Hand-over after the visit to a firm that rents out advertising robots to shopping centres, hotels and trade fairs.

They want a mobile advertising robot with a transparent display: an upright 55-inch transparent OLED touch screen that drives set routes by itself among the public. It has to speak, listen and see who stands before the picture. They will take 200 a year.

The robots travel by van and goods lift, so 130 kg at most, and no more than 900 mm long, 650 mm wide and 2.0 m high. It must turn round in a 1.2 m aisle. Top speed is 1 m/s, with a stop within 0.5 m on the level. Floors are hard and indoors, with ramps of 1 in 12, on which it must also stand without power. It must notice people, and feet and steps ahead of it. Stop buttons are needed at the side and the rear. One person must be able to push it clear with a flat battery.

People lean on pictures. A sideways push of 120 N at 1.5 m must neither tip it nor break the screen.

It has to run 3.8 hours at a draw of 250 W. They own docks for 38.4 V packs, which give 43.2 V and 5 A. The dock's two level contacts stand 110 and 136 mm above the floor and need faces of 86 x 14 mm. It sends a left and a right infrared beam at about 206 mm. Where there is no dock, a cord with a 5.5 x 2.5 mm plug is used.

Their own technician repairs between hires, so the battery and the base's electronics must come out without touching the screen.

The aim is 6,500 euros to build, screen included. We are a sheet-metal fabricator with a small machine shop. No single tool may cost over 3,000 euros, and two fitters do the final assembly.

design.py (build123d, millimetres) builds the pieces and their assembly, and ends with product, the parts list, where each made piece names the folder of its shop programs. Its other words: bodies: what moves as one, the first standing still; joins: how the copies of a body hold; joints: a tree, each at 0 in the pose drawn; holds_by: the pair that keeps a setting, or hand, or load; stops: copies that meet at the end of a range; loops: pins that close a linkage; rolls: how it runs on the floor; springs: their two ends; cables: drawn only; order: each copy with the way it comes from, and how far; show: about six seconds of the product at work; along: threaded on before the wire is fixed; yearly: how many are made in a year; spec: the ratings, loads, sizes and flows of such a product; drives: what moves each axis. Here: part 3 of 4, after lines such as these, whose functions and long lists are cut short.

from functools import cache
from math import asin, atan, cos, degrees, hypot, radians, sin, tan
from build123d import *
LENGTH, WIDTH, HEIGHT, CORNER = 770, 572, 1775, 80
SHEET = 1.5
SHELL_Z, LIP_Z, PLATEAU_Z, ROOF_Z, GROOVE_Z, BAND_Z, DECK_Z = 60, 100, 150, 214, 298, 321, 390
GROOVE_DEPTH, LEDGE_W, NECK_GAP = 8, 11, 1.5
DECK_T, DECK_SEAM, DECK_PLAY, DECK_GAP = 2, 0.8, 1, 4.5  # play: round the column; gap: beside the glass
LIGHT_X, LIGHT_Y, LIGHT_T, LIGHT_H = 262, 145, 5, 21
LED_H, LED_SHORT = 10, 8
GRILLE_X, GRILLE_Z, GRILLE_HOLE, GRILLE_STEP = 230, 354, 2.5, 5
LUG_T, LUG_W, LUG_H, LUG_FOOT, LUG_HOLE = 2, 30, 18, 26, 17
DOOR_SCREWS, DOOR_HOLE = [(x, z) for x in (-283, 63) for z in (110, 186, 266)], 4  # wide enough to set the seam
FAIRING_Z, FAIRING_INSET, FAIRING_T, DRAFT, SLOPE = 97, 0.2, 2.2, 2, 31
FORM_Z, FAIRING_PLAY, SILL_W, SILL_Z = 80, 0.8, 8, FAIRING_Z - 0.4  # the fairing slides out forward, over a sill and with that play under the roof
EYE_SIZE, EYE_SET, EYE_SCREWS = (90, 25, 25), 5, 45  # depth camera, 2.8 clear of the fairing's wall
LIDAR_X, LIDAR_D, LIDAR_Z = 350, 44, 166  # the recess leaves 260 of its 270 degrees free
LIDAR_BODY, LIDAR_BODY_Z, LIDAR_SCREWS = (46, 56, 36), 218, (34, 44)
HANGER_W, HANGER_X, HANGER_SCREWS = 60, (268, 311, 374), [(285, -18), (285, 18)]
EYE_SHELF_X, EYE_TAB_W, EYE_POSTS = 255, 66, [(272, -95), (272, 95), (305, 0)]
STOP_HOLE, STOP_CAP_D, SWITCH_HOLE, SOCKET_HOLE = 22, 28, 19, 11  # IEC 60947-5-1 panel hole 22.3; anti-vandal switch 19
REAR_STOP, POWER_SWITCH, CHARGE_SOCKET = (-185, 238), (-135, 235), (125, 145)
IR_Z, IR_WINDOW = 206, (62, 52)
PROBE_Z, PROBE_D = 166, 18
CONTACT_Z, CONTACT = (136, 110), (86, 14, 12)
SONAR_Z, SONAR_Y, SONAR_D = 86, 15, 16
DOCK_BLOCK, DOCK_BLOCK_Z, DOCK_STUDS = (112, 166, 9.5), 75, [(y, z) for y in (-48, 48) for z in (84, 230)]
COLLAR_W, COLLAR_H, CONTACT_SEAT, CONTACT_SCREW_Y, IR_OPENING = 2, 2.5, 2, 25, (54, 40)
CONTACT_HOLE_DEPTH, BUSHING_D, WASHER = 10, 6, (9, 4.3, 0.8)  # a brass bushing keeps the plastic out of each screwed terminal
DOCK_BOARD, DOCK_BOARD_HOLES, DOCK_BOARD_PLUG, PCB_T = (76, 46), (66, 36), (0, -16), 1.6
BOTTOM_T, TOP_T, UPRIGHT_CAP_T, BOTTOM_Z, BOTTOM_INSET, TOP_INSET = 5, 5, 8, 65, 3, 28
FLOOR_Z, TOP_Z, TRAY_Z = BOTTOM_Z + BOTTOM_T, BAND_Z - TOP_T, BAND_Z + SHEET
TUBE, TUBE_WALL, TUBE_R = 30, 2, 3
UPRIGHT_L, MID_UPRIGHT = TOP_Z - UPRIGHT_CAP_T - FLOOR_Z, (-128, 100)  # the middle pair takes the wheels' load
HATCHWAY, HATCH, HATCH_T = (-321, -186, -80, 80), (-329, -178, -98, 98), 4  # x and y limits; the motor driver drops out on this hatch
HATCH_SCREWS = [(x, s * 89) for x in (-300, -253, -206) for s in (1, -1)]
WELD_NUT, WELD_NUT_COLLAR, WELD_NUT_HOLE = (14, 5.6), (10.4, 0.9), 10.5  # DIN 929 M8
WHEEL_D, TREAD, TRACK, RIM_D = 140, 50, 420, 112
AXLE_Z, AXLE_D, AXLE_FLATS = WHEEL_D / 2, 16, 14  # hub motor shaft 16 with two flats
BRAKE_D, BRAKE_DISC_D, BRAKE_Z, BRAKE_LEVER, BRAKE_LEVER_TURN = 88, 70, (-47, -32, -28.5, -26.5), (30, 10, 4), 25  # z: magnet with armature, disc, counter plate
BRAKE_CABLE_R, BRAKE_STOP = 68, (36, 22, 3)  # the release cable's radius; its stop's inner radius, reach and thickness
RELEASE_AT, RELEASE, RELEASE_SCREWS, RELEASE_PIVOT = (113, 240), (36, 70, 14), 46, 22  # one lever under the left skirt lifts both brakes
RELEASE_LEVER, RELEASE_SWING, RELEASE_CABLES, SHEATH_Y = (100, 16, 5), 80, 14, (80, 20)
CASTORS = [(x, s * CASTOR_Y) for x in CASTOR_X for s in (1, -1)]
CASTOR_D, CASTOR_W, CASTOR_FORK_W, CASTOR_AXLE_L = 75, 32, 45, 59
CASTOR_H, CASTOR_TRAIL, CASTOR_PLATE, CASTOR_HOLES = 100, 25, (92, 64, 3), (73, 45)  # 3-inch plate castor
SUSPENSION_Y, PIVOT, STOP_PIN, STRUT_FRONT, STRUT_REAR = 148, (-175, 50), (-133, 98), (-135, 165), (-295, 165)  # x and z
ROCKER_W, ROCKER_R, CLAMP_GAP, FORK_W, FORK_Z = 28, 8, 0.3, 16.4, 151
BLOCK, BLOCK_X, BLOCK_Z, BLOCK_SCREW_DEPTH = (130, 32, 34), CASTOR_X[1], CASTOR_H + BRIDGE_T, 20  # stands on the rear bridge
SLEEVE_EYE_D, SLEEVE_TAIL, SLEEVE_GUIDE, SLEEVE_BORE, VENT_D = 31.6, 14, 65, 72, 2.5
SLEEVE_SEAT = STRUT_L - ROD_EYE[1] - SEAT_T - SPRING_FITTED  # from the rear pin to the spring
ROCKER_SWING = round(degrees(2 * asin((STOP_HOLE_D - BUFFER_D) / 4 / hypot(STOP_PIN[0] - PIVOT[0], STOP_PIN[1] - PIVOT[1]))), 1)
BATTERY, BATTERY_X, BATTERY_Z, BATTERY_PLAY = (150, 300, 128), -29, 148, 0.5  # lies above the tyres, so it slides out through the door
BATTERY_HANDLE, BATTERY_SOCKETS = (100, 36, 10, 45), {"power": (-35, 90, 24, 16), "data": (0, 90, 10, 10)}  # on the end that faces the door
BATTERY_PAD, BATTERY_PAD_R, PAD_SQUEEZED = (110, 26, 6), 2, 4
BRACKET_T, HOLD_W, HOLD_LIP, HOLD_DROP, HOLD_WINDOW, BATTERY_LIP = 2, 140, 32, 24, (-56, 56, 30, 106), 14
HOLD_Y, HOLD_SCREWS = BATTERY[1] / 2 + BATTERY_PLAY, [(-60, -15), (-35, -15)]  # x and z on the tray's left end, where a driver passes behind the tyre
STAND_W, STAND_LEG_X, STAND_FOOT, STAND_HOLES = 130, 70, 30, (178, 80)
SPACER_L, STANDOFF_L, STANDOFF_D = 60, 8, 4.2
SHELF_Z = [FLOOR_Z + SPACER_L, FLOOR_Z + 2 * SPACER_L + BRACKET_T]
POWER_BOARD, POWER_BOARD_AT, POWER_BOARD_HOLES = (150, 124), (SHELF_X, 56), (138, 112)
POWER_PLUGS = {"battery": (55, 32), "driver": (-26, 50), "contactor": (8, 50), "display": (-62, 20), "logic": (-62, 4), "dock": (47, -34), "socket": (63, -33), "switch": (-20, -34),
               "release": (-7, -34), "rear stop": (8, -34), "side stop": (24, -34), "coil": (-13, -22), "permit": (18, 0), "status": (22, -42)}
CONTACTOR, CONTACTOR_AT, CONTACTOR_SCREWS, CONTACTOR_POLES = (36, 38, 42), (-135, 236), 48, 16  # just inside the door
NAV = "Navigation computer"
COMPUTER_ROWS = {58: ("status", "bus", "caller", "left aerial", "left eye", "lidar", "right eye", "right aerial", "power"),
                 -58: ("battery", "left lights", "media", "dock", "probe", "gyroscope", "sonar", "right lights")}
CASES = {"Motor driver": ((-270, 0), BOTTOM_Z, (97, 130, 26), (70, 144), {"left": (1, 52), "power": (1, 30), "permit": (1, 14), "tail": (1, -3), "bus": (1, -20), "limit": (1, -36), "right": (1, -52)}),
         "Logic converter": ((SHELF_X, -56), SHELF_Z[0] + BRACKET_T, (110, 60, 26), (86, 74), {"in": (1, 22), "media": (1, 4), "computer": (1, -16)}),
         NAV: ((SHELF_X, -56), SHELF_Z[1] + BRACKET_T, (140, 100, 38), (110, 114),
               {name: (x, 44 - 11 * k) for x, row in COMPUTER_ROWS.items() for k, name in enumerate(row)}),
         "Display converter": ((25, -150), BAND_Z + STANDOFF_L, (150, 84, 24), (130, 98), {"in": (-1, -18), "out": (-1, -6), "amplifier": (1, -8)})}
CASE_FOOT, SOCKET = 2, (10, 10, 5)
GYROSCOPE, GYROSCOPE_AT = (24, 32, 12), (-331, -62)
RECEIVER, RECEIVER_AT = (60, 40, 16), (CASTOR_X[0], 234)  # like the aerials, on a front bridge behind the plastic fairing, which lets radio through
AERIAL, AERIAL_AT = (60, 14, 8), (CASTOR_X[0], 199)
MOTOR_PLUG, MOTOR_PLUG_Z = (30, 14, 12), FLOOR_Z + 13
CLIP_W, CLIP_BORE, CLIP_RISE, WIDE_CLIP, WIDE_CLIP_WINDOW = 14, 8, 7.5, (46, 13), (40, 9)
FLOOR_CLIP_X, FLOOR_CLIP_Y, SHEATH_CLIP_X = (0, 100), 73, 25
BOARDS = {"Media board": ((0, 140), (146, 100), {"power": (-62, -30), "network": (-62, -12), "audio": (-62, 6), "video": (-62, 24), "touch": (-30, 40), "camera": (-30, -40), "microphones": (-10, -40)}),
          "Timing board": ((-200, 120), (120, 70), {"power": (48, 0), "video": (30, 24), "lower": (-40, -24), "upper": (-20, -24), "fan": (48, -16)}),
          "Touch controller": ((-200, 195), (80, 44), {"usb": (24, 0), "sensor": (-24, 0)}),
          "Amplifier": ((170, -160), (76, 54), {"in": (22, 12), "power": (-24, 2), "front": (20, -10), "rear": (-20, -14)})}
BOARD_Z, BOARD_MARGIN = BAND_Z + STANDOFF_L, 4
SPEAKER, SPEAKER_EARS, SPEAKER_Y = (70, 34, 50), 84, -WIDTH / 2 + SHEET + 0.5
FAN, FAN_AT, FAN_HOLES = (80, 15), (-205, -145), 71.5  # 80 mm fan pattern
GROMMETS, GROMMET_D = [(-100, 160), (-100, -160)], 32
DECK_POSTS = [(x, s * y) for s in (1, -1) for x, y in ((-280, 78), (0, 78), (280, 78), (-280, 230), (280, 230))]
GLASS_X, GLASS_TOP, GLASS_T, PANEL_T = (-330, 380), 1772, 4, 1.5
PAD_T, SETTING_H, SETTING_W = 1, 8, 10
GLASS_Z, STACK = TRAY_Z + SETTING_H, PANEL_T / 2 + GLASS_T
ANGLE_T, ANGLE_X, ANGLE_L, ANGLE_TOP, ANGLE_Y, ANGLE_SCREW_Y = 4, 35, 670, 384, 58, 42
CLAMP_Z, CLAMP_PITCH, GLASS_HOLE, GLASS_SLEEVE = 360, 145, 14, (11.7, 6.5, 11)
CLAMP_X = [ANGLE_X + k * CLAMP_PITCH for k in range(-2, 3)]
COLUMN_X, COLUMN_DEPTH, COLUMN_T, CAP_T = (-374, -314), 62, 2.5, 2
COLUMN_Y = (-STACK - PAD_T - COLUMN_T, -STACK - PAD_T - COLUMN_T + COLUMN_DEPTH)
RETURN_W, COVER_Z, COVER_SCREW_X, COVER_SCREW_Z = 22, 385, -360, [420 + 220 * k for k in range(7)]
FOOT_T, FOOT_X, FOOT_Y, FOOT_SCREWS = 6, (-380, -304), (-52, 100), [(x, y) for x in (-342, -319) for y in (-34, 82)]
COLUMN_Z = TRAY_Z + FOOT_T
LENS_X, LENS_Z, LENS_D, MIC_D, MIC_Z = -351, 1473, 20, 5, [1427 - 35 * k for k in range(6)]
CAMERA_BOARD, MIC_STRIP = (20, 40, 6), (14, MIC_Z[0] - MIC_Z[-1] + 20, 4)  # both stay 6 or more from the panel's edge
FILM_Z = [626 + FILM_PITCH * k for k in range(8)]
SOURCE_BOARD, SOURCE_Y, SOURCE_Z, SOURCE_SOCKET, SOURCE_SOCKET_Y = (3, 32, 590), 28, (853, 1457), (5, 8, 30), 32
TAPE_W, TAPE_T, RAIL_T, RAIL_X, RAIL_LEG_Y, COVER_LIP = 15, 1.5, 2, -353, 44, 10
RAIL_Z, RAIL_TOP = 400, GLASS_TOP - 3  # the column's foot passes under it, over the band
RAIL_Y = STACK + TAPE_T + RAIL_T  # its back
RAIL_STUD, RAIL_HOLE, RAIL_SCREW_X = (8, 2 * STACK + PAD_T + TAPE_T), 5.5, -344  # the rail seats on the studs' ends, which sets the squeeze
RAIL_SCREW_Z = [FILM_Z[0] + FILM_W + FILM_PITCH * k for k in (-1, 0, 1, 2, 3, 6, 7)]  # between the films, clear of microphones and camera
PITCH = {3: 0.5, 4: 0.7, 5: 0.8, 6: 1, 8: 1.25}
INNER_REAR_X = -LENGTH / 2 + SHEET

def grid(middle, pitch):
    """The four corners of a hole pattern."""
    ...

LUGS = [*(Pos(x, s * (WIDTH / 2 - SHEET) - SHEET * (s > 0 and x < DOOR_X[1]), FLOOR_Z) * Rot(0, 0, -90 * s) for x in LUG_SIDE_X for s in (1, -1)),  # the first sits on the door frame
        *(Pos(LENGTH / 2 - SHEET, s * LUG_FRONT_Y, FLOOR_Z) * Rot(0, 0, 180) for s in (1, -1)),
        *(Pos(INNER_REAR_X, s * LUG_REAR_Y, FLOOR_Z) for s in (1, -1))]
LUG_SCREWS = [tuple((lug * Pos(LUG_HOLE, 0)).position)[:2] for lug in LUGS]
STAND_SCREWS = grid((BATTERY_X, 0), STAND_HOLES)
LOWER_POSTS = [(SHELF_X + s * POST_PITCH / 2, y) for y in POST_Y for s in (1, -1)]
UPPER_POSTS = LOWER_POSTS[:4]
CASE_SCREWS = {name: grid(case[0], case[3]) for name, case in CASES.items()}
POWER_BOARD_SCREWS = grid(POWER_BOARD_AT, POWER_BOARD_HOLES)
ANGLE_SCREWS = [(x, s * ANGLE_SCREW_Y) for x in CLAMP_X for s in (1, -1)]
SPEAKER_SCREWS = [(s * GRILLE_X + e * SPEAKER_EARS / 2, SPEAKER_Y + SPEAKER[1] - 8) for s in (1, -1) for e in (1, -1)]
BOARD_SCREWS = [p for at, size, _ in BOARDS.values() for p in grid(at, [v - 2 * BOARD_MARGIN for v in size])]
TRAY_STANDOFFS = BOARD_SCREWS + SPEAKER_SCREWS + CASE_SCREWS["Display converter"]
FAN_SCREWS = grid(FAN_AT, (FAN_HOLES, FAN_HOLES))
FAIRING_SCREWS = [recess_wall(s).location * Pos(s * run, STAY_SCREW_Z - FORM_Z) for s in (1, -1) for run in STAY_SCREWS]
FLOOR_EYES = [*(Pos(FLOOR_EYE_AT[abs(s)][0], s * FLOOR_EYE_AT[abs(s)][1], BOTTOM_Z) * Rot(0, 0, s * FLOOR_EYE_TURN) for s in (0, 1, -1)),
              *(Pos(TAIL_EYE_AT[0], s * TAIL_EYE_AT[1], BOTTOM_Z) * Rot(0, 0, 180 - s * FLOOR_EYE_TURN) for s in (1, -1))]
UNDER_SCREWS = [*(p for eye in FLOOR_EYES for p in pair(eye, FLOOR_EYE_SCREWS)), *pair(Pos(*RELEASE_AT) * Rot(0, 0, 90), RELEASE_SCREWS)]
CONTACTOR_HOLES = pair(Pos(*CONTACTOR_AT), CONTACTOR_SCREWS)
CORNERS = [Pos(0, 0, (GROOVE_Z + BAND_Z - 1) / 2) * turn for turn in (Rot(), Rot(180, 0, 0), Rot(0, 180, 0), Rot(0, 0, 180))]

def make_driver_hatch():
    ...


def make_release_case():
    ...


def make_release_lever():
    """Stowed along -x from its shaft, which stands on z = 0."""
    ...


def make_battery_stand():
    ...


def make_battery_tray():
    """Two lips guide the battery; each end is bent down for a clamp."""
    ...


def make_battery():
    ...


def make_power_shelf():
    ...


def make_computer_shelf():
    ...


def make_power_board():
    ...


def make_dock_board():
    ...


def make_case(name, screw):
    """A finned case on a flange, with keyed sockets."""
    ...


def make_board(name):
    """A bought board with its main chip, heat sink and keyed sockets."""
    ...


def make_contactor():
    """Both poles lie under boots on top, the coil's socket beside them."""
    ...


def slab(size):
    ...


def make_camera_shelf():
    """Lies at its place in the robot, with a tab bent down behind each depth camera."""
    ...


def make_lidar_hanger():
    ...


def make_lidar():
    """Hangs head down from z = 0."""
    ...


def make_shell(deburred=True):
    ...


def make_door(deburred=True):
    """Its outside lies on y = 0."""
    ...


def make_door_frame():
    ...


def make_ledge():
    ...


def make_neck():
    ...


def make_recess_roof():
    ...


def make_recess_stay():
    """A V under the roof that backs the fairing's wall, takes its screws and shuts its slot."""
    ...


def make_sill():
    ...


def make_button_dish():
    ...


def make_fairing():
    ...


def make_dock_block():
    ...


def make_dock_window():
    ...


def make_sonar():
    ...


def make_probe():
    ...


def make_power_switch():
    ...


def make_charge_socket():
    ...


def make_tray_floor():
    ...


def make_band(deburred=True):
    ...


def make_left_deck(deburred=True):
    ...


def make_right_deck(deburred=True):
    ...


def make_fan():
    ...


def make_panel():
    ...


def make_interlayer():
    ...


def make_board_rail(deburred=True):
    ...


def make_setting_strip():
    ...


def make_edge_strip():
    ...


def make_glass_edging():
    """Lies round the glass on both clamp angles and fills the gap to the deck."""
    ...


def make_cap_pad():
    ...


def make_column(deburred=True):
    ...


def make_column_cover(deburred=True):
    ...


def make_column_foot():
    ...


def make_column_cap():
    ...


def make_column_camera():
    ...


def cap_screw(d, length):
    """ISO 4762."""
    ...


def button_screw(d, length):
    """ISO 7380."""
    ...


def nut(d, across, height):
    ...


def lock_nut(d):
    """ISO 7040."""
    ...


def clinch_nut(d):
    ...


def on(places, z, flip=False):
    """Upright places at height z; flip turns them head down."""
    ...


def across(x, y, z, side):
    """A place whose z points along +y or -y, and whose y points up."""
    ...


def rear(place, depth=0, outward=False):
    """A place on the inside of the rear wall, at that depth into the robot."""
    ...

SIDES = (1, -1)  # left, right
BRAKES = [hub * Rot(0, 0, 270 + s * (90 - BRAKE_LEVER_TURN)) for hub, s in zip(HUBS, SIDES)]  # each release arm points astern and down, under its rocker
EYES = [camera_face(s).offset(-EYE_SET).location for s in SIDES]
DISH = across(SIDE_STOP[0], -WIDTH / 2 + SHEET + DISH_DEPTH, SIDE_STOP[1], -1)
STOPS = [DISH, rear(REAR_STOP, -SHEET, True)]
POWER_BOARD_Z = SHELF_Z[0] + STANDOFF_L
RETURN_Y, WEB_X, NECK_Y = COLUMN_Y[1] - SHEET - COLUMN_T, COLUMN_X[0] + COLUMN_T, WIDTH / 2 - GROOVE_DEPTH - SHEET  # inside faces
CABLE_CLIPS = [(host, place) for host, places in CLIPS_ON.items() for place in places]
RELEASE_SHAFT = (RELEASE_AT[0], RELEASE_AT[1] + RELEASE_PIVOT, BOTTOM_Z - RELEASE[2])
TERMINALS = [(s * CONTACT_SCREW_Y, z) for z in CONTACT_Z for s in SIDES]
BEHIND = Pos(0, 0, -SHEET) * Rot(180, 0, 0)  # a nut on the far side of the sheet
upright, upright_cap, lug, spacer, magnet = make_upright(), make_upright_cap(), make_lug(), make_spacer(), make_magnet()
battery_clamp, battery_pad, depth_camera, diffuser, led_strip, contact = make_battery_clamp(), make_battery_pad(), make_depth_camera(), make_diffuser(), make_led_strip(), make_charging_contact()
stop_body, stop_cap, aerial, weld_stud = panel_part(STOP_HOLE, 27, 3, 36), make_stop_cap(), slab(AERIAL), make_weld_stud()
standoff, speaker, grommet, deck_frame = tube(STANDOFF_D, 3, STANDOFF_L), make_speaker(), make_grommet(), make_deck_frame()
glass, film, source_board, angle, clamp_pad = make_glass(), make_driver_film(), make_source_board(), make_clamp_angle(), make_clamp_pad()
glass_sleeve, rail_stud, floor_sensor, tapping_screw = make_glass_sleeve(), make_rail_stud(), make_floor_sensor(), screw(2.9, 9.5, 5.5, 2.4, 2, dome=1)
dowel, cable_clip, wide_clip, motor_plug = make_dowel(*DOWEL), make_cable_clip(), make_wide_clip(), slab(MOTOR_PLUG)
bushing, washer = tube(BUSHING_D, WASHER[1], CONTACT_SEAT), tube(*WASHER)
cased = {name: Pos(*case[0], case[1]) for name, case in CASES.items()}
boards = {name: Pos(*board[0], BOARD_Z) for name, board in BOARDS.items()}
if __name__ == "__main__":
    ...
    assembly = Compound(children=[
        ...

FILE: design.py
        *[across(MID_UPRIGHT[0], s * (MID_UPRIGHT[1] - TUBE / 2), MOTOR_PLUG_Z, -s) * motor_plug for s in SIDES],  # Motor plug
        Pos(*RELEASE_AT, BOTTOM_Z) * make_release_case(),  # Release case-1
        Pos(*RELEASE_SHAFT) * make_release_lever(),  # Release lever-1
        *[p * floor_sensor for p in FLOOR_EYES],  # Floor sensor
        *[p * button_screw(4, 8) for p in on(UNDER_SCREWS, BOTTOM_Z - CASE_FOOT, True)],  # Underside screw

        Pos(*CONTACTOR_AT, FLOOR_Z) * make_contactor(),  # Contactor-1
        *[p * button_screw(4, 8) for p in on(CONTACTOR_HOLES, FLOOR_Z + CASE_FOOT)],  # Contactor screw
        Pos(BATTERY_X, 0, FLOOR_Z) * make_battery_stand(),  # Battery stand-1
        *[p * button_screw(5, 8) for p in on(STAND_SCREWS, FLOOR_Z + BRACKET_T)],  # Stand screw
        Pos(BATTERY_X, 0, BATTERY_Z) * make_battery_tray(),  # Battery tray-1
        *[across(BATTERY_X + s * x, s * (HOLD_Y - SHEET), BATTERY_Z + z, -s) * clinch_nut(5) for s in SIDES for x, z in HOLD_SCREWS],  # Battery nut
        Pos(BATTERY_X, 0, BATTERY_Z) * make_battery(),  # Battery-1
        *[Pos(BATTERY_X, s * (BATTERY[1] - HOLD_LIP) / 2, BATTERY_Z + BATTERY[2] + PAD_SQUEEZED - BATTERY_PAD[2]) * battery_pad for s in SIDES],  # Battery pad
        *[Pos(BATTERY_X, 0, BATTERY_Z) * Rot(0, 0, turn) * battery_clamp for turn in (0, 180)],  # Battery clamp
        *[across(BATTERY_X + s * x, s * (HOLD_Y + BRACKET_T), BATTERY_Z + z, s) * button_screw(5, 8) for s in SIDES for x, z in HOLD_SCREWS],  # Battery screw
        cased["Motor driver"] * make_case("Motor driver", 4),  # Motor driver-1
        *[p * cap_screw(4, 8) for p in on(CASE_SCREWS["Motor driver"], BOTTOM_Z + CASE_FOOT)],  # Driver screw
        Pos(0, 0, BOTTOM_Z - HATCH_T) * make_driver_hatch(),  # Driver hatch-1
        *[p * button_screw(5, 10) for p in on(HATCH_SCREWS, BOTTOM_Z - HATCH_T, True)],  # Hatch screw
        *[p * spacer for p in on(LOWER_POSTS + EYE_POSTS, FLOOR_Z)],  # Lower spacer
        Pos(0, 0, SHELF_Z[0]) * make_power_shelf(),  # Power shelf-1
        *[p * standoff for p in on(POWER_BOARD_SCREWS, SHELF_Z[0])],  # Shelf standoff
        Pos(*POWER_BOARD_AT, POWER_BOARD_Z) * make_power_board(),  # Power board-1
        *[p * button_screw(3, 6) for p in on(POWER_BOARD_SCREWS, POWER_BOARD_Z + PCB_T)],  # Power board screw
        cased["Logic converter"] * make_case("Logic converter", 3),  # Logic converter-1
        *[p * clinch_nut(3) for p in on(CASE_SCREWS["Logic converter"], SHELF_Z[0], True)],  # Converter nut
        *[p * button_screw(3, 8) for p in on(CASE_SCREWS["Logic converter"], SHELF_Z[0] + BRACKET_T + CASE_FOOT)],  # Converter screw
        *[p * spacer for p in on(UPPER_POSTS, SHELF_Z[0] + BRACKET_T)],  # Upper spacer
        Pos(0, 0, SHELF_Z[1]) * make_computer_shelf(),  # Computer shelf-1
        *[p * button_screw(5, 10) for p in on(UPPER_POSTS, SHELF_Z[1] + BRACKET_T) + on(LOWER_POSTS[4:] + EYE_POSTS, SHELF_Z[0] + BRACKET_T)],  # Shelf screw
        cased["Navigation computer"] * make_case("Navigation computer", 4),  # Navigation computer-1
        *[p * clinch_nut(4) for p in on(CASE_SCREWS["Navigation computer"], SHELF_Z[1], True)],  # Computer nut
        *[p * cap_screw(4, 8) for p in on(CASE_SCREWS["Navigation computer"], SHELF_Z[1] + BRACKET_T + CASE_FOOT)],  # Computer screw
        Pos(*GYROSCOPE_AT, SHELF_Z[1] + BRACKET_T) * slab(GYROSCOPE),  # Gyroscope-1
        Pos(*RECEIVER_AT, BLOCK_Z) * slab(RECEIVER),  # Call receiver-1
        Location() * make_camera_shelf(),  # Camera shelf-1
        *[p * depth_camera for p in EYES],  # Depth camera
        *[p * Pos(e * EYE_SCREWS / 2, 0, -EYE_SIZE[2] - BRACKET_T) * Rot(180, 0, 0) * button_screw(3, 6) for p in EYES for e in (1, -1)],  # Camera screw
        Location() * make_lidar_hanger(),  # Lidar hanger-1
        *[p * button_screw(4, 6) for p in on(HANGER_SCREWS, TOP_Z - BRACKET_T, True)],  # Hanger screw
        Pos(LIDAR_X, 0, LIDAR_BODY_Z + LIDAR_BODY[2]) * make_lidar(),  # Lidar-1
        *[p * clinch_nut(3) for p in on(grid((LIDAR_X, 0), LIDAR_SCREWS), LIDAR_BODY_Z + LIDAR_BODY[2] + BRACKET_T)],  # Lidar nut
        *[p * cap_screw(3, 40) for p in on(grid((LIDAR_X, 0), LIDAR_SCREWS), LIDAR_BODY_Z, True)],  # Lidar screw
        Location() * make_shell(),  # Shell-1
        Pos(0, WIDTH / 2 - SHEET, 0) * make_door_frame(),  # Door frame-1
        *[across(x, WIDTH / 2 - 2 * SHEET, z, -1) * clinch_nut(3) for x, z in DOOR_SCREWS],  # Door nut
        Pos(0, WIDTH / 2, 0) * make_door(),  # Door-1
        *[across(x, WIDTH / 2, z, 1) * button_screw(3, 6) for x, z in DOOR_SCREWS],  # Door screw
        Pos(0, 0, GROOVE_Z - SHEET) * make_ledge(),  # Ledge-1
        Location() * make_neck(),  # Neck-1
        Pos(0, 0, ROOF_Z) * make_recess_roof(),  # Recess roof-1
        Location() * make_recess_stay(),  # Recess stay-1
        *[p * Pos(0, 0, -FAIRING_T) * BEHIND * clinch_nut(4) for p in FAIRING_SCREWS],  # Stay nut
        Pos(0, 0, SILL_Z - SHEET) * make_sill(),  # Sill-1
        *[p * lug for p in LUGS],  # Lug
        *[p * clinch_nut(5) for p in on(LUG_SCREWS, FLOOR_Z + LUG_T)],  # Lug nut
        *[p * button_screw(5, 12) for p in on(LUG_SCREWS, BOTTOM_Z, True)],  # Shell screw
        DISH * make_button_dish(),  # Button dish-1
        Location() * make_fairing(),  # Fairing-1
        *[p * button_screw(4, 8) for p in FAIRING_SCREWS],  # Fairing screw
        *[Pos(AERIAL_AT[0], s * AERIAL_AT[1], BLOCK_Z) * aerial for s in SIDES],  # Aerial
        *[p * diffuser for p in CORNERS],  # Diffuser
        *[p * led_strip for p in CORNERS],  # LED strip
        *[p * stop_body for p in STOPS],  # Stop button
        *[p * Pos(0, 0, 7) * stop_cap for p in STOPS],  # Stop button cap
        *[p * BEHIND * nut(STOP_HOLE, 27, 4) for p in STOPS],  # Stop button nut
        rear(POWER_SWITCH, -SHEET, True) * make_power_switch(),  # Power switch-1
        rear(POWER_SWITCH) * nut(SWITCH_HOLE, 22, 3),  # Power switch nut-1
        rear(CHARGE_SOCKET, -SHEET, True) * make_charge_socket(),  # Charging socket-1
        rear(CHARGE_SOCKET) * nut(SOCKET_HOLE, 14, 2.5),  # Socket nut-1
        *[rear(p) * weld_stud for p in DOCK_STUDS],  # Weld stud
        rear((0, 0)) * make_dock_block(),  # Dock block-1
        *[rear(p, DOCK_BLOCK[2]) * lock_nut(5) for p in DOCK_STUDS],  # Dock block nut
        *[rear((0, z), DOCK_BLOCK[2] - CONTACT_SEAT) * contact for z in CONTACT_Z],  # Charging contact
        *[rear(p, DOCK_BLOCK[2] - CONTACT_SEAT) * bushing for p in TERMINALS],  # Contact bushing
        *[rear(p, DOCK_BLOCK[2]) * washer for p in TERMINALS],  # Contact washer
        *[rear(p, DOCK_BLOCK[2] + WASHER[2]) * cap_screw(4, 10) for p in TERMINALS],  # Contact screw
        rear((0, IR_Z), -SHEET) * make_dock_window(),  # Dock window-1
        rear((0, IR_Z), DOCK_BLOCK[2] + PCB_T, True) * make_dock_board(),  # Dock board-1
        *[rear(p, DOCK_BLOCK[2] + PCB_T) * tapping_screw for p in grid((0, IR_Z), DOCK_BOARD_HOLES)],  # Dock board screw
        rear((0, SONAR_Z), DOCK_BLOCK[2]) * make_sonar(),  # Rear sonar-1
        rear((0, PROBE_Z), DOCK_BLOCK[2]) * make_probe(),  # Range probe-1
        Pos(0, 0, BAND_Z) * make_tray_floor(),  # Tray floor-1
        Location() * make_band(),  # Band-1
        *[p * standoff for p in on(TRAY_STANDOFFS, BAND_Z)],  # Tray standoff
        *[p * clinch_nut(4) for p in on(FAN_SCREWS, BAND_Z, True)],  # Fan nut
        *[p * grommet for p in on(GROMMETS, BAND_Z + SHEET / 2)],  # Grommet
        boards["Media board"] * make_board("Media board"),  # Media board-1
        boards["Timing board"] * make_board("Timing board"),  # Timing board-1
        boards["Touch controller"] * make_board("Touch controller"),  # Touch controller-1
        boards["Amplifier"] * make_board("Amplifier"),  # Amplifier-1
        cased["Display converter"] * make_case("Display converter", 3),  # Display converter-1
        *[Pos(s * GRILLE_X, SPEAKER_Y, BOARD_Z) * speaker for s in SIDES],  # Speaker
        *[p * button_screw(3, 6) for p in on(BOARD_SCREWS + SPEAKER_SCREWS, BOARD_Z + PCB_T) + on(CASE_SCREWS["Display converter"], BOARD_Z + CASE_FOOT)],  # Tray screw
        Pos(*FAN_AT, TRAY_Z) * make_fan(),  # Fan-1
        *[p * button_screw(4, 20) for p in on(FAN_SCREWS, TRAY_Z + FAN[1])],  # Fan screw
        *[p * spacer for p in on(DECK_POSTS, TRAY_Z)],  # Deck post
        *[p * magnet for p in on(DECK_POSTS, TRAY_Z + SPACER_L)],  # Deck magnet
        *[Pos(0, y, 0) * glass for y in (-PANEL_T / 2, STACK)],  # Glass
        Pos(0, PANEL_T / 2, 0) * make_panel(),  # OLED panel-1
        Pos(0, PANEL_T / 2, 0) * make_interlayer(),  # Interlayer-1
        *[Pos(0, 0, z) * film for z in FILM_Z],  # Driver film
        *[Pos(RAIL_X, SOURCE_Y, z) * source_board for z in SOURCE_Z],  # Source board
        Pos((GLASS_X[0] + COLUMN_X[1]) / 2, STACK + TAPE_T / 2, RAIL_Z) * slab((TAPE_W, TAPE_T, RAIL_TOP - RAIL_Z)),  # Rail tape-1
        Location() * make_board_rail(),  # Board rail-1
        *[Pos(0, y, 0) * clamp_pad for y in (-STACK, STACK + PAD_T)],  # Clamp pad
        Pos(ANGLE_X, 0, TRAY_Z) * make_setting_strip(),  # Setting strip-1
        *[across(x, -GLASS_SLEEVE[2] / 2, CLAMP_Z, 1) * glass_sleeve for x in CLAMP_X],  # Glass sleeve
        *[Pos(ANGLE_X, 0, 0) * Rot(0, 0, turn) * angle for turn in (180, 0)],  # Clamp angle
        *[across(x, -STACK - PAD_T - ANGLE_T, CLAMP_Z, -1) * cap_screw(6, 30) for x in CLAMP_X],  # Clamp screw
        *[across(x, STACK + PAD_T + ANGLE_T, CLAMP_Z, 1) * lock_nut(6) for x in CLAMP_X],  # Clamp nut
        *[p * cap_screw(5, 12) for p in on(ANGLE_SCREWS, TRAY_Z + ANGLE_T)],  # Angle screw
        Pos(0, -STACK, 0) * make_edge_strip(),  # Edge strip-1
        Pos(0, 0, ANGLE_TOP) * make_glass_edging(),  # Glass edging-1
        Location() * make_column(),  # Column-1
        Pos(0, 0, TRAY_Z) * make_column_foot(),  # Column foot-1
        Pos(0, 0, HEIGHT - CAP_T) * make_column_cap(),  # Column cap-1
        Pos(0, 0, GLASS_TOP) * make_cap_pad(),  # Cap pad-1
        *[across(RAIL_SCREW_X, COLUMN_Y[0] + COLUMN_T, z, 1) * rail_stud for z in RAIL_SCREW_Z],  # Rail stud
        *[across(RAIL_SCREW_X, RAIL_Y, z, 1) * washer for z in RAIL_SCREW_Z],  # Rail washer
        *[across(RAIL_SCREW_X, RAIL_Y + WASHER[2], z, 1) * cap_screw(4, 8) for z in RAIL_SCREW_Z],  # Rail screw
        *[p * cap_screw(8, 20) for p in on(FOOT_SCREWS, COLUMN_Z)],  # Foot screw
        across(LENS_X, COLUMN_Y[0] + COLUMN_T, LENS_Z, -1) * make_column_camera(),  # Column camera-1
        across(LENS_X, COLUMN_Y[0] + COLUMN_T, (MIC_Z[0] + MIC_Z[-1]) / 2, 1) * slab(MIC_STRIP),  # Microphone strip-1
        *[p * cable_clip for _, p in CABLE_CLIPS],  # Cable clip
        *[across(COVER_SCREW_X, RETURN_Y, z, -1) * clinch_nut(3) for z in COVER_SCREW_Z],  # Cover nut
        Location() * make_column_cover(),  # Column cover-1
        *[across(COVER_SCREW_X, COLUMN_Y[1], z, 1) * button_screw(3, 6) for z in COVER_SCREW_Z],  # Cover screw
        Pos(0, 0, DECK_Z - DECK_T) * make_left_deck(),  # Left deck-1
        Pos(0, 0, DECK_Z - DECK_T) * make_right_deck(),  # Right deck-1
        *[Pos(0, 0, DECK_Z - 2 * DECK_T) * Rot(0, 0, turn) * deck_frame for turn in (0, 180)],  # Deck frame
    ])


def copies(name, last, first=1):
    return [f"{name}-{k}" for k in range(first, last + 1)]


def made(name, material, finish, **more):
    return {name: {"folder": name.lower().replace(" ", "_"), "material": material, "finish": finish, **more}}


def bought(name, what, finish=None, material=None, grams=None, **more):
    given = {"finish": finish, "material": material, "grams": grams}
    return {name: {"bought": what, **{k: v for k, v in given.items() if v}, **more}}


def thread(d, z0, z1, male, at=(0, 0), pitch=None):
    return {"male": male, "d": d, "pitch": pitch or PITCH[d], "from": [*at, z0], "to": [*at, z1]}


def put(names, way=None, travel=30):
    names = [names] if isinstance(names, str) else names
    return {"put": names, "from": list(way), "travel": travel} if way else {"put": names}


def lead(d, *corners, finish="black rubber", body="frame", bend=3.3):
    """A cable through those corners, bent on a radius of so many diameters."""
    points = [Vector(c) for c in corners]
    ways = [(b - a).normalized() for a, b in zip(points, points[1:])]
    through = [(points[0], ways[0])]
    for point, a, b in zip(points[1:], ways, ways[1:]):
        back = bend * d * tan(radians(a.get_angle(b) / 2))
        through += [(point - a * back, a), (point + b * back, b)]
    through.append((points[-1], ways[-1]))
    return {"d": d, "finish": finish, "through": [[body, [round(v, 2) for v in p], [round(v, 3) for v in w]] for p, w in through]}


def motor_lead(side, name):
    """Out of the shaft and astern in a free bow to its plug: the bow takes the wheel's whole travel."""
    carried = lead(6, (0, side * (SUSPENSION_Y - ROCKER_W / 2 - 3), AXLE_Z), (0, side * 108, AXLE_Z), (-22, side * 106, AXLE_Z + 22), body=f"{name} rocker")
    fixed = lead(6, *[(MID_UPRIGHT[0] + MOTOR_PLUG[0] / 2 + run, side * MOTOR_PLUG_Y, MOTOR_PLUG_Z) for run in (5, 0)])
    return {**fixed, "through": carried["through"] + fixed["through"]}


def release_cable(k, side, name):
    """The bare wire from a brake's arm to its stop, and the sheath from there to the lever; its first bend is free and takes the wheel's travel."""
    arm, stop, seat = ((BRAKES[k - 1] * Pos(BRAKE_CABLE_R, 0, BRAKE_Z[0] + z)).position for z in (2, -BRAKE_STOP[1], -BRAKE_STOP[1] - BRAKE_STOP[2]))
    x, y, z = RELEASE_AT[0] - side * RELEASE_CABLES / 2, SHEATH_Y[k - 1], BOTTOM_Z - CLIP_RISE
    sheath = lead(5, seat, (seat.X, y, seat.Z), (x, y, z), (x, RELEASE_AT[1] - RELEASE[1] / 2, z), bend=10)
    sheath["through"][0][0] = f"{name} rocker"
    sheath["through"][1:4] = [["frame", [run, y, z], [1, 0, 0]] for run in (SHEATH_CLIP_X - CLIP_W, SHEATH_CLIP_X + CLIP_W)]
    if side < 0:
        sheath["through"].insert(1, ["frame", [round(seat.X, 2), y - 70, z - 6], [0, 1, 0]])
    return [lead(1.5, arm, stop, finish="steel", body=f"{name} rocker"), sheath]


def floor_lane(side):
    """Astern through the clips on the bottom plate, and on between the battery's stand and a motor's plug."""
    return [*[(x, side * FLOOR_CLIP_Y, FLOOR_Z + CLIP_RISE) for x in (FLOOR_CLIP_X[1] + 35, FLOOR_CLIP_X[0] - 15)], (-60, side * (STAND_W / 2 + 3), FLOOR_Z + 2)]


def out_of_floor(place, dy=0):
    """Out of a socket that looks up through the bottom plate."""
    return shaft((place.X, place.Y + dy), BOTTOM_Z + SOCKET[2], FLOOR_Z + 14)


def to_computer(name, x, y):
    """From (x, y) under the top plate into its lane of the wide clips, and on to the computer."""
    lane = 15 - 6 * (COMPUTER_ROWS[58].index(name) - 2)
    return [(x, y, BASE_LANE), (x, lane, BASE_LANE), (-100, lane, BASE_LANE), *drop(NAV, name, BASE_LANE)]


def from_battery(name, y):
    """Out of a socket on the battery's end, as far as y."""
    x, z = BATTERY_SOCKETS[name][:2]
    return [(BATTERY_X + x, v, BATTERY_Z + z) for v in (BATTERY[1] / 2 + SOCKET[2], y)]


def from_end(unit, name, x, z=None):
    """Out of a socket on a cased unit's end as far as x, and from there upright to height z."""
    at, foot_z, size, _, sockets = CASES[unit]
    mouth = (at[0] + sockets[name][0] * (size[0] / 2 + SOCKET[2]), at[1] + sockets[name][1], foot_z + size[2] / 2)
    return [mouth, (x, *mouth[1:]), *([(x, mouth[1], z)] if z else [])]


def into_end(unit, name, x, z=None):
    return from_end(unit, name, x, z)[::-1]


def twin(apart, *corners):
    """A red and a black core, each that far to its side of those corners."""
    return [lead(1.8, *[Vector(c) + Vector(apart) * s for c in corners], finish=finish) for s, finish in zip(SIDES, (RED, "black rubber"))]


def socket(unit, name):
    """The mouth of an upright socket on the computer, a bought board or the power board."""
    if unit == NAV:
        at, z, size, _, sockets = CASES[unit]
        z += size[2] + SOCKET[2]
    elif unit in BOARDS:
        (at, _, sockets), z = BOARDS[unit], BOARD_Z + PCB_T + SOCKET[2]
    else:
        at, sockets, z = POWER_BOARD_AT, POWER_PLUGS, POWER_BOARD_Z + PCB_T
    return (at[0] + sockets[name][0], at[1] + sockets[name][1], z)


def rise(unit, name, z):
    """Out of a socket and up to height z."""
    mouth = socket(unit, name)
    return [mouth, (*mouth[:2], z)]


def drop(unit, name, z):
    return rise(unit, name, z)[::-1]


def shaft(place, z0, z1):
    """An upright run."""
    return [(*place, z0), (*place, z1)]


def through_floor(side, dx, dy, z0, z1):
    """An upright run through the left (1) or right (-1) grommet; dy counts outward."""
    return shaft((GROMMETS[side < 0][0] + dx, GROMMETS[side < 0][1] + side * dy), z0, z1)


def light_end(sx, sy, on_side):
    """From the back of an LED strip's end into the robot."""
    z, inset = CORNERS[0].position.Z, GROOVE_DEPTH + 2
    if on_side:
        return [(sx * (LIGHT_X + LED_SHORT + 5), sy * y, z) for y in (WIDTH / 2 - inset, NECK_Y - CLIP_RISE)]
    return [(sx * (LENGTH / 2 - inset - run), sy * (LIGHT_Y + LED_SHORT + 5), z) for run in (0, 14)]


def suspension_steps(k, side, name):
    out, inward, outer, inner = (0, side, 0), (0, -side, 0), 2 * k - 1, 2 * k
    return [
        {"group": f"{name} rocker", "steps": [put(f"Rocker-{k}"), put(f"Bush-{outer}", out, 15), put(f"Bush-{inner}", inward, 15), put(f"Buffer-{k}", out, 35)]},
        {"group": f"{name} strut", "steps": [put(f"Strut sleeve-{k}"), put(f"Spring-{k}", AHEAD, 70), put(f"Spring cup-{k}", AHEAD, 15), put(f"Strut rod-{k}", AHEAD, 100)]},
        {"group": f"{name} suspension", "steps": [
            put(f"Suspension block-{k}"), put([f"Dowel-{k}", f"Dowel-{k + 2}"], out, 45),
            put(f"Cheek-{outer}", out), put(copies("Cheek screw", 4 * k - 2, 4 * k - 3), out),
            put(f"Cheek-{inner}", inward), put(copies("Cheek screw", 4 * k, 4 * k - 1), inward), put(f"@{name} rocker", AHEAD, 90),
            put(f"Pivot pin-{k}", out, 50), put(f"Pivot clip-{k}", ABOVE, 15), put(f"@{name} strut", ABOVE, 50),
            put([f"Cheek pin-{k}", f"Fork pin-{k}"], out, 50), put([f"Cheek clip-{k}", f"Fork clip-{k}"], ABOVE, 15),
            # The strut is pinned slack; the rocker then levers the spring in until the stop pin enters
            put(f"Pivot pin-{k + 2}", out, 50), put(f"Pivot clip-{k + 2}", ABOVE, 15),
            put(motor_fixed(k) + motor_turning(k), BELOW), put(f"Axle clamp-{k}", BELOW), put(copies("Axle screw", 2 * k, 2 * k - 1), BELOW)]},
        put(copies("Block dowel", 2 * k, 2 * k - 1), ABOVE), put(f"@{name} suspension", ABOVE, 330), put(copies("Block screw", 2 * k, 2 * k - 1), BELOW, 70)]


def motor_fixed(k):
    return [f"Motor stator-{k}", f"Motor brake-{k}", f"Motor winding-{k}", f"Motor encoder-{k}", *copies("Motor bearing inner", 2 * k, 2 * k - 1)]


def motor_turning(k):
    return [f"Motor drum-{k}", f"Brake disc-{k}", f"Motor magnets-{k}", f"Motor cover-{k}", f"Motor cap-{k}", f"Tyre-{k}", *copies("Motor screw", 9 * k, 9 * k - 8), *copies("Motor bearing outer", 2 * k, 2 * k - 1)]


ABOVE, BELOW, AHEAD, ASTERN, LEFT, RIGHT = (0, 0, 1), (0, 0, -1), (1, 0, 0), (-1, 0, 0), (0, 1, 0), (0, -1, 0)
DRIVE_SIDES = [(1, 1, "left"), (2, -1, "right")]
CASTOR_NAMES = ["front left", "front right", "rear left", "rear right"]
STEEL, THIN, ALU, TURNED = "mild steel S235", "steel DC01", "aluminium 6061-T6", "free-cutting steel 11SMnPb30"
WHITE, BLACK, BLUE, ORANGE, FRAME = "#e6e4de paint", "#121318 paint", "#2f6fb5 paint", "#d98a12 plastic", "#26272a paint"
MOTOR = "5.5 inch brushless hub motor 36 V 200 W with 4096-count encoder, sealed bearings, solid tyre and spring-applied brake 6 N m, 24 V 10 W, with cable release"
RELEASER = "twin-cable brake lever, 10 mm of pull, latching over centre, with cut-off switch 60 V 1 A"
CASTOR = "plate swivel castor 75 x 32, 100 high, polyurethane tread, 90 kg"
PANEL = "55 inch transparent OLED panel 1920 x 1080, 24 V 120 W, with touch film, driver films and source boards"
STOP = "emergency stop button 22 mm, latching, two normally closed contacts, 60 V 3 A"
SPACER = dict(what=f"hex spacer M5 x {SPACER_L}, male and female", finish="zinc steel", material="steel", grams=24, threads=[thread(5, 0, -7, True), thread(5, SPACER_L, SPACER_L - 12, False)])

# Screws in tapped holes and clinch nuts, and the studs of spacers and magnets, go in with medium-strength thread locker
SCREWS = {"Top plate screw": "ISO7380 M8x16", "Castor screw": "ISO7380 M6x10", "Block screw": "ISO7380 M8x20", "Cheek screw": "ISO4762 M8x20", "Axle screw": "ISO4762 M6x25",
          "Battery screw": "ISO7380 M5x8", "Driver screw": "ISO4762 M4x8", "Power board screw": "ISO7380 M3x6", "Converter screw": "ISO7380 M3x8", "Shelf screw": "ISO7380 M5x10",
          "Computer screw": "ISO4762 M4x8", "Camera screw": "ISO7380 M3x6", "Hanger screw": "ISO7380 M4x6", "Lidar screw": "ISO4762 M3x40", "Shell screw": "ISO7380 M5x12",
          "Contact screw": "ISO4762 M4x10", "Contact washer": "ISO7089 M4", "Dock board screw": "TAPPING 2.9x9.5", "Dock block nut": "ISO7040 M5", "Tray screw": "ISO7380 M3x6",
          "Fan screw": "ISO7380 M4x20", "Clamp screw": "ISO4762 M6x30", "Clamp nut": "ISO7040 M6", "Angle screw": "ISO4762 M5x12", "Foot screw": "ISO4762 M8x20",
          "Cover screw": "ISO7380 M3x6", "Door screw": "ISO7380 M3x6", "Dowel": "ISO2338 8x40", "Pivot clip": "DIN6799 9", "Cheek clip": "DIN6799 6", "Fork clip": "DIN6799 6",
          "Shelf standoff": "STANDOFF M3x8", "Tray standoff": "STANDOFF M3x8", "Fan nut": "CLINCH M4", "Lug nut": "CLINCH M5", "Converter nut": "CLINCH M3", "Computer nut": "CLINCH M4",
          "Door nut": "CLINCH M3", "Cover nut": "CLINCH M3", "Battery nut": "CLINCH M5", "Stand screw": "ISO7380 M5x8", "Block dowel": "ISO2338 6x16",
          "Hatch screw": "ISO7380 M5x10", "Underside screw": "ISO7380 M4x8", "Contactor screw": "ISO7380 M4x8", "Lidar nut": "CLINCH M3", "Stay nut": "CLINCH M4", "Fairing screw": "ISO7380 M4x8",
          "Rail screw": "ISO4762 M4x8", "Rail washer": "ISO7089 M4"}
MEDIA, TIMING, POWER = "Media board", "Timing board", "Power board"
BUTTON_LANE, CROSS_LANE, BASE_LANE, TRAY_LANE = 250, 299, 309, 364  # heights at which cables run: over the computer, from grommet to grommet, under the top plate, under the deck
BATTERY_LANE = BATTERY_Z + BATTERY_SOCKETS["power"][1]
BLOCK_BACK_X, SOURCE_X, STOP_BACK_X = INNER_REAR_X + DOCK_BLOCK[2], RAIL_X + SOURCE_SOCKET[0], -LENGTH / 2 + 36
MOTOR_PLUG_Y, WEB_CABLE_X, CONTACTOR_TOP = MID_UPRIGHT[1] - (TUBE + MOTOR_PLUG[2]) / 2, WEB_X + CLIP_RISE, FLOOR_Z + CONTACTOR[2]
DOCK_LEAD = [(BLOCK_BACK_X + PCB_T, DOCK_BOARD_PLUG[0], IR_Z + DOCK_BOARD_PLUG[1]), *shaft((-352, 0), IR_Z + DOCK_BOARD_PLUG[1], 256), *drop(NAV, "dock", 256)]  # four cores side by side
RED, BLUE_LEAD, GREY = "#b02018 plastic", "#2850a0 plastic", "#8a8c90 plastic"

product = {
    "name": "Mobile transparent display advertising robot",
    "yearly": 200,
    "pieces": {
        **made("Bottom plate", STEEL, FRAME), **made("Upright", STEEL, FRAME), **made("Upright cap", STEEL, FRAME), **made("Top plate", STEEL, FRAME),
        **made("Front bridge", STEEL, FRAME), **made("Rear bridge", STEEL, FRAME), **made("Driver hatch", STEEL, FRAME),
        **made("Suspension block", ALU, "#2f6fb5 anodised aluminium"), **made("Cheek", STEEL, BLUE), **made("Rocker", ALU, "#2f6fb5 anodised aluminium"),
        **made("Axle clamp", ALU, "#2f6fb5 anodised aluminium"), **made("Bush", "phosphor bronze", "bronze"), **made("Buffer", "rubber NR", "black rubber"),
        **made("Pivot pin", TURNED, "zinc steel"), **made("Cheek pin", TURNED, "zinc steel"), **made("Fork pin", TURNED, "zinc steel"), **made("Strut rod", TURNED, "zinc steel"),
        **made("Strut sleeve", "acetal (POM)", "black plastic"), **made("Spring cup", "acetal (POM)", "black plastic"), **made("Spring", "spring steel", BLUE),
        **made("Battery stand", THIN, "zinc steel"), **made("Battery tray", THIN, "zinc steel"), **made("Battery clamp", THIN, "zinc steel"), **made("Battery pad", "foam", "black foam"),
        **made("Power shelf", THIN, "zinc steel"), **made("Computer shelf", THIN, "zinc steel"), **made("Camera shelf", THIN, "zinc steel"), **made("Lidar hanger", THIN, "zinc steel"),
        **made("Power board", "FR4", "green plastic"), **made("Dock board", "FR4", "green plastic"),
        **made("Shell", THIN, WHITE), **made("Ledge", THIN, WHITE), **made("Neck", THIN, WHITE), **made("Recess roof", THIN, WHITE), **made("Lug", THIN, WHITE),
        **made("Recess stay", THIN, WHITE), **made("Sill", THIN, WHITE),
        **made("Door", THIN, WHITE), **made("Door frame", THIN, WHITE), **made("Button dish", THIN, WHITE), **made("Fairing", "ABS", WHITE), **made("Diffuser", "acrylic", "#b9bbbd plastic"),
        **made("Dock block", "PA12", "#c8c8c4 plastic"), **made("Charging contact", "copper", "nickel"), **made("Dock window", "acrylic", "#17151c plastic"),
        **made("Tray floor", THIN, WHITE), **made("Band", THIN, WHITE), **made("Left deck", THIN, BLACK), **made("Right deck", THIN, BLACK), **made("Deck frame", THIN, BLACK),
        **made("Interlayer", "acrylic", "clear"), **made("Clamp angle", STEEL, FRAME), **made("Clamp pad", "silicone", "black rubber"), **made("Setting strip", "rubber EPDM", "black rubber"),
        **made("Glass sleeve", "acetal (POM)", "white plastic"), **made("Board rail", "aluminium 5052-H32", "black anodised aluminium"),
        **made("Edge strip", "foam", "black foam"), **made("Glass edging", "foam", "black foam"), **made("Cap pad", "foam", "black foam"),  # closed-cell EPDM
        **made("Column", THIN, BLACK), **made("Column foot", STEEL, BLACK), **made("Column cap", THIN, BLACK), **made("Column cover", THIN, BLACK),
        **bought("Motor stator", MOTOR, "steel", "steel", 800), **bought("Motor winding", MOTOR, "copper", "copper", 420), **bought("Motor encoder", MOTOR, "green plastic", "FR4", 10),
        **bought("Motor bearing inner", MOTOR, "steel", "steel", 18), **bought("Motor bearing outer", MOTOR, "steel", "steel", 22), **bought("Motor drum", MOTOR, "#2a2b2e paint", "steel", 650),
        **bought("Motor magnets", MOTOR, "nickel", "steel", 160), **bought("Motor cover", MOTOR, "#2a2b2e paint", "aluminium", 140), **bought("Motor screw", MOTOR, "blackened steel", "steel", 0.6),
        **bought("Motor cap", MOTOR, "aluminium", "aluminium", 22), **bought("Tyre", MOTOR, "black rubber", "TPU", 320),
        **bought("Motor brake", MOTOR, "blackened steel", "steel", 620), **bought("Brake disc", MOTOR, "steel", "steel", 80),
        **bought("Release case", RELEASER, "black plastic", "PA6", 90), **bought("Release lever", RELEASER, "#b02018 paint", "steel", 70),
        **bought("Contactor", "DC contactor 50 A with magnetic blow-out, breaks 80 V DC, coil 36 V (27 to 45 V) 4 W, with a linked auxiliary contact", "black plastic", "PBT", 150),
        **bought("Floor sensor", "multi-zone time-of-flight sensor 60 x 60 degrees, 1 m, 24 V 1 W, with switching output", "black plastic", "ABS", 15),
        **bought("Rail tape", f"double-sided acrylic foam tape {TAPE_W} x {TAPE_T}", "black foam", "foam", 22),
        **bought("Rail stud", "weld stud 8 x 12, tapped M4", "steel", "steel", 4, threads=[thread(4, RAIL_STUD[1], RAIL_STUD[1] - 7, False)]),
        **bought("Castor plate", CASTOR, "blackened steel", "steel", 200), **bought("Castor fork", CASTOR, "blackened steel", "steel", 210), **bought("Castor wheel", CASTOR, ORANGE, "TPU", 140),
        **bought("Battery", "LiFePO4 battery pack 38.4 V 25 Ah with 30 A protection board, thermistor, RS485 charge gauge and handle", "#2a62b8 plastic", "ABS", 9600),
        **bought("Motor driver", "two-channel hub motor servo driver 24 to 48 V, 2 x 15 A, CAN, stop input, forward and reverse limit inputs with 24 V supply, two 24 V brake outputs", "black anodised aluminium", "aluminium", 430),
        **bought("Logic converter", "DC converter 30 to 60 V in, 12 V 10 A out", "aluminium", "aluminium", 300),
        **bought("Display converter", "DC converter 30 to 60 V in, 24 V 8 A out", "aluminium", "aluminium", 520),
        **bought(NAV, "fanless navigation computer 12 V 25 W, 128 GB, dual-band Wi-Fi, CAN, RS485, isolated 24 V inputs", "black anodised aluminium", "aluminium", 950),
        **bought("Gyroscope", "single-axis gyroscope module 5 V, USB", "#b02018 plastic", "ABS", 20), **bought("Call receiver", "radio call receiver 433 MHz 5 V, USB", "black plastic", "ABS", 40),
        **bought("Aerial", "self-adhesive dual-band Wi-Fi aerial for metal", "black plastic", "ABS", 9),
        **bought("Lidar", "single-line lidar 905 nm, 270 degrees, 25 m, 12 V 3 W", "black plastic", "PC", 160),
        **bought("Depth camera", "depth camera 79 x 63 degrees, USB 5 V 2.5 W", "black plastic", "aluminium", 95,
                 threads=[thread(3, -EYE_SIZE[2], 6 - EYE_SIZE[2], False, (s * EYE_SCREWS / 2, 0)) for s in SIDES]),
        **bought("LED strip", "LED strip with a clear polyurethane coat, 12 V 2 W", "white plastic", "TPU", 6),
        **bought("Stop button", STOP, "#c9c9c6 plastic", "PA6", 35, threads=[thread(STOP_HOLE, 0, -12, True, pitch=1)]), **bought("Stop button cap", STOP, "#9c1420 plastic", "PC", 6),
        **bought("Stop button nut", "panel nut M22 x 1", "black plastic", "PA6", 3, threads=[thread(STOP_HOLE, 0, 4, False, pitch=1)]),
        **bought("Power switch", "latching push switch 19 mm, 60 V 3 A", "stainless steel", "stainless steel", 25, threads=[thread(SWITCH_HOLE, 0, -12, True, pitch=1)]),
        **bought("Power switch nut", "panel nut M19 x 1", "nickel", "brass", 3, threads=[thread(SWITCH_HOLE, 0, 3, False, pitch=1)]),
        **bought("Charging socket", "DC panel socket 5.5 x 2.5, 48 V 8 A", "black plastic", "brass", 10, threads=[thread(SOCKET_HOLE, 0, -9, True, pitch=0.75)]),
        **bought("Socket nut", "panel nut M11 x 0.75", "nickel", "brass", 1.5, threads=[thread(SOCKET_HOLE, 0, 2.5, False, pitch=0.75)]),
        **bought("Weld stud", "weld stud ISO 13918 PT M5 x 18", "steel", "steel", 2.8, threads=[thread(5, 1, 18, True)]),
        **bought("Rear sonar", "ultrasonic range module 5 V, two 16 mm transducers", "#77787a plastic", "ABS", 9), **bought("Range probe", "infrared range sensor 18 mm, 5 V", "#9a9b9d plastic", "ABS", 8),
        **bought(MEDIA, "quad-core media board 12 V 15 W, 4 GB, 32 GB", "green plastic", "FR4", 160), **bought(TIMING, "OLED timing board 24 V, HDMI in", "green plastic", "FR4", 90),
        **bought("Touch controller", "10-point capacitive touch controller, USB 5 V", "#1c3f8c plastic", "FR4", 25), **bought("Amplifier", "class D amplifier board 24 V, 2 x 10 W", "#1c3f8c plastic", "FR4", 35),
        **bought("Speaker", "boxed speaker 8 ohm 10 W", "#55565a plastic", "ABS", 110), **bought("Fan", "fan 80 x 15, 24 V 2 W", "black plastic", "PBT", 60),
        **bought("Grommet", f"rubber grommet for a {GROMMET_D} mm hole", "black rubber", "rubber", 3),
        **bought("Cable clip", "self-adhesive cable clip 8 mm, releasable", "black plastic", "PA6", 1), **bought("Wide clip", "self-adhesive flat cable clip 40 mm, releasable", "black plastic", "PA6", 3),
        **bought("Motor plug", "keyed in-line connector pair, 3 poles of 20 A, 2 for the brake and 8 for signals", "black plastic", "PA6", 12),
        **bought("Contact bushing", f"brass spacer {WASHER[1]} x {BUSHING_D} x {CONTACT_SEAT}", "brass", "brass", 0.3),
        **bought("Weld nut", "hexagon weld nut DIN 929 M8", "steel", "steel", 6, threads=[thread(8, -WELD_NUT_COLLAR[1], WELD_NUT[1], False)]),
        **bought("Lower spacer", **SPACER), **bought("Upper spacer", **SPACER), **bought("Deck post", **SPACER),
        **bought("Deck magnet", "ferrite pot magnet 16 mm with M5 stud, 20 N", "nickel", "steel", 7, threads=[thread(5, 0, -8, True)]),
        **bought("Glass", "tempered glass 4 mm, ground edges, drilled before tempering", "clear", "glass", 10220),
        **bought("OLED panel", PANEL, "#0c1226 translucent plastic", "glass", 3200),  # smoked glass that passes 43% of the light
        **bought("Driver film", PANEL, "#c98a2a plastic", "PET", 1, flexible=True), **bought("Source board", PANEL, "green plastic", "FR4", 70),
        **bought("Column camera", "camera module 5 megapixels, USB 5 V", "black plastic", "ABS", 14), **bought("Microphone strip", "six-microphone strip, USB 5 V", "black plastic", "FR4", 15),
        **{name: {"bought": size} for name, size in SCREWS.items()},
    },
    "bodies": {
        "frame": ["Bottom plate-1"],
        **{f"{name} rocker": [f"Rocker-{k}", f"Axle clamp-{k}", f"Fork pin-{k}", f"Fork clip-{k}", *copies("Bush", 2 * k, 2 * k - 1), *copies("Axle screw", 2 * k, 2 * k - 1), *motor_fixed(k)] for k, _, name in DRIVE_SIDES},
        **{f"{name} wheel": motor_turning(k) for k, _, name in DRIVE_SIDES},
        **{f"{name} sleeve": [f"Strut sleeve-{k}", f"Spring-{k}"] for k, _, name in DRIVE_SIDES},
        **{f"{name} rod": [f"Strut rod-{k}", f"Spring cup-{k}"] for k, _, name in DRIVE_SIDES},
        **{f"{name} fork": [f"Castor fork-{k}"] for k, name in enumerate(CASTOR_NAMES, 1)},
        **{f"{name} castor": [f"Castor wheel-{k}"] for k, name in enumerate(CASTOR_NAMES, 1)},
        "release": ["Release lever-1"],
    },
    "joins": [
        # MIG fillets on the frame and the column's foot
        *[[f"Upright-{k}", other, "weld"] for k in range(1, 9) for other in ("Bottom plate-1", f"Upright cap-{k}")], ["Column-1", "Column foot-1", "weld"],
        *[[c, "Bottom plate-1", "weld"] for c in copies("Front bridge", 2) + copies("Rear bridge", 2)],
        # TIG stitches, ground flush where they show; spot welds on lugs, dish, door frame, nuts, battery tray and deck frames; studs by capacitor discharge
        ["Ledge-1", "Shell-1", "weld"], ["Neck-1", "Ledge-1", "weld"], ["Recess roof-1", "Shell-1", "weld"], ["Band-1", "Tray floor-1", "weld"], ["Column cap-1", "Column-1", "weld"],
        *[[c, "Shell-1", "weld"] for c in ["Button dish-1", "Sill-1", "Door frame-1", *copies("Lug", 8, 2), *copies("Weld stud", 4)]], ["Lug-1", "Door frame-1", "weld"],
        ["Recess stay-1", "Recess roof-1", "weld"], *[[c, "Column-1", "weld"] for c in copies("Rail stud", len(RAIL_SCREW_Z))],
        *[[c, "Top plate-1", "weld"] for c in copies("Weld nut", 4)], ["Deck frame-1", "Left deck-1", "weld"], ["Deck frame-2", "Right deck-1", "weld"], ["Battery tray-1", "Battery stand-1", "weld"],
        *[[f"Bush-{k}", f"Rocker-{(k + 1) // 2}", "press"] for k in range(1, 5)], *[[c, "Power shelf-1", "press"] for c in copies("Shelf standoff", 4) + copies("Converter nut", 4)],
        *[[c, "Computer shelf-1", "press"] for c in copies("Computer nut", 4)], *[[f"Lug nut-{k}", f"Lug-{k}", "press"] for k in range(1, 9)],
        *[[f"Dowel-{k}", f"Suspension block-{2 - k % 2}", "press"] for k in range(1, 5)], *[[f"Block dowel-{k}", f"Rear bridge-{(k + 1) // 2}", "press"] for k in range(1, 5)],
        *[[c, "Battery tray-1", "press"] for c in copies("Battery nut", 4)], *[[c, "Recess stay-1", "press"] for c in copies("Stay nut", 4)], *[[c, "Lidar hanger-1", "press"] for c in copies("Lidar nut", 4)],
        *[[c, "Door frame-1", "press"] for c in copies("Door nut", 6)], *[[c, "Column-1", "press"] for c in copies("Cover nut", 7)],
        *[[c, "Tray floor-1", "press"] for c in copies("Tray standoff", len(TRAY_STANDOFFS)) + copies("Fan nut", 4)],
        # Optical gel in the screen, contact adhesive on the cap's pad and the glass's edging; acrylic tape elsewhere
        ["Call receiver-1", "Front bridge-1", "glue"], *[[f"Aerial-{k}", f"Front bridge-{k}", "glue"] for k in (1, 2)],
        *[[f"Cable clip-{k}", host, "glue"] for k, (host, _) in enumerate(CABLE_CLIPS, 1)], *[[c, "Top plate-1", "glue"] for c in copies("Wide clip", 2)],
        *[[f"Motor plug-{k}", f"Upright-{k + 2}", "glue"] for k in (1, 2)],
        *[[f"Diffuser-{k}", other, "glue"] for k in range(1, 5) for other in ("Neck-1", f"LED strip-{k}")],
        *[[c, "Dock block-1", "glue"] for c in ("Dock window-1", "Rear sonar-1", "Range probe-1")], ["Gyroscope-1", "Computer shelf-1", "glue"],
        *[[f"Glass-{k}", c, "glue"] for k in (1, 2) for c in ("OLED panel-1", "Interlayer-1", "Setting strip-1", "Glass edging-1")],  # gel and touch film lie within the panel's thickness
        ["Edge strip-1", "Glass-1", "glue"], ["Cap pad-1", "Column cap-1", "glue"], ["Rail tape-1", "Glass-2", "glue"], *[[c, "Board rail-1", "glue"] for c in ("Rail tape-1", *copies("Source board", 2))],
        *[[f"Driver film-{k}", other, "glue"] for k in range(1, 9) for other in ("OLED panel-1", f"Source board-{(k + 3) // 4}")],  # bonded hot by the panel's maker
        *[[c, "Column-1", "glue"] for c in ("Column camera-1", "Microphone strip-1")], *[[f"Battery pad-{k}", f"Battery clamp-{k}", "glue"] for k in (1, 2)],
        # Each magnet is screwed up until it meets the deck; about 70 N at its finger notch lifts a deck half
        *[[f"Deck magnet-{k}", "Left deck-1" if y > 0 else "Right deck-1", "magnet"] for k, (_, y) in enumerate(DECK_POSTS, 1)],
    ],
    "joints": [
        *[joint for _, s, name in DRIVE_SIDES for joint in (
            {"name": f"{name} suspension", "type": "hinge", "on": "frame", "moves": f"{name} rocker", "at": [PIVOT[0], s * SUSPENSION_Y, PIVOT[1]], "axis": [0, 1, 0], "range": [-ROCKER_SWING, ROCKER_SWING],
             "holds_by": "load"},  # it floats between its spring and the floor
            {"name": f"{name} wheel", "type": "hinge", "on": f"{name} rocker", "moves": f"{name} wheel", "at": [0, s * TRACK / 2, AXLE_Z], "axis": [0, 1, 0]},
            {"name": f"{name} strut eye", "type": "hinge", "on": "frame", "moves": f"{name} sleeve", "at": [STRUT_REAR[0], s * SUSPENSION_Y, STRUT_REAR[1]], "axis": [0, 1, 0]},
            {"name": f"{name} strut", "type": "slide", "on": f"{name} sleeve", "moves": f"{name} rod", "at": [STRUT_REAR[0] + SLEEVE_SEAT + SLEEVE_GUIDE / 2, s * SUSPENSION_Y, STRUT_REAR[1]], "axis": [1, 0, 0]})],
        *[joint for (x, y), name in zip(CASTORS, CASTOR_NAMES) for joint in (
            {"name": f"{name} swivel", "type": "hinge", "on": "frame", "moves": f"{name} fork", "at": [x, y, CASTOR_H - 14], "axis": [0, 0, 1]},
            {"name": f"{name} castor", "type": "hinge", "on": f"{name} fork", "moves": f"{name} castor", "at": [x - CASTOR_TRAIL, y, CASTOR_D / 2], "axis": [0, 1, 0]})],
        {"name": "brake release", "type": "hinge", "on": "frame", "moves": "release", "at": list(RELEASE_SHAFT), "axis": [0, 0, -1], "range": [0, RELEASE_SWING], "holds_by": ["Release case-1", "Release lever-1"]},
    ],
    "loops": [{"between": [f"{name} rod", f"{name} rocker"], "at": [STRUT_FRONT[0], s * SUSPENSION_Y, STRUT_FRONT[1]], "axis": [0, 1, 0]} for _, s, name in DRIVE_SIDES],
    "stops": [{"joint": f"{name} suspension", "at": end * ROCKER_SWING, "between": [f"Rocker-{k}", f"Buffer-{k}"]} for k, _, name in DRIVE_SIDES for end in (1, -1)],
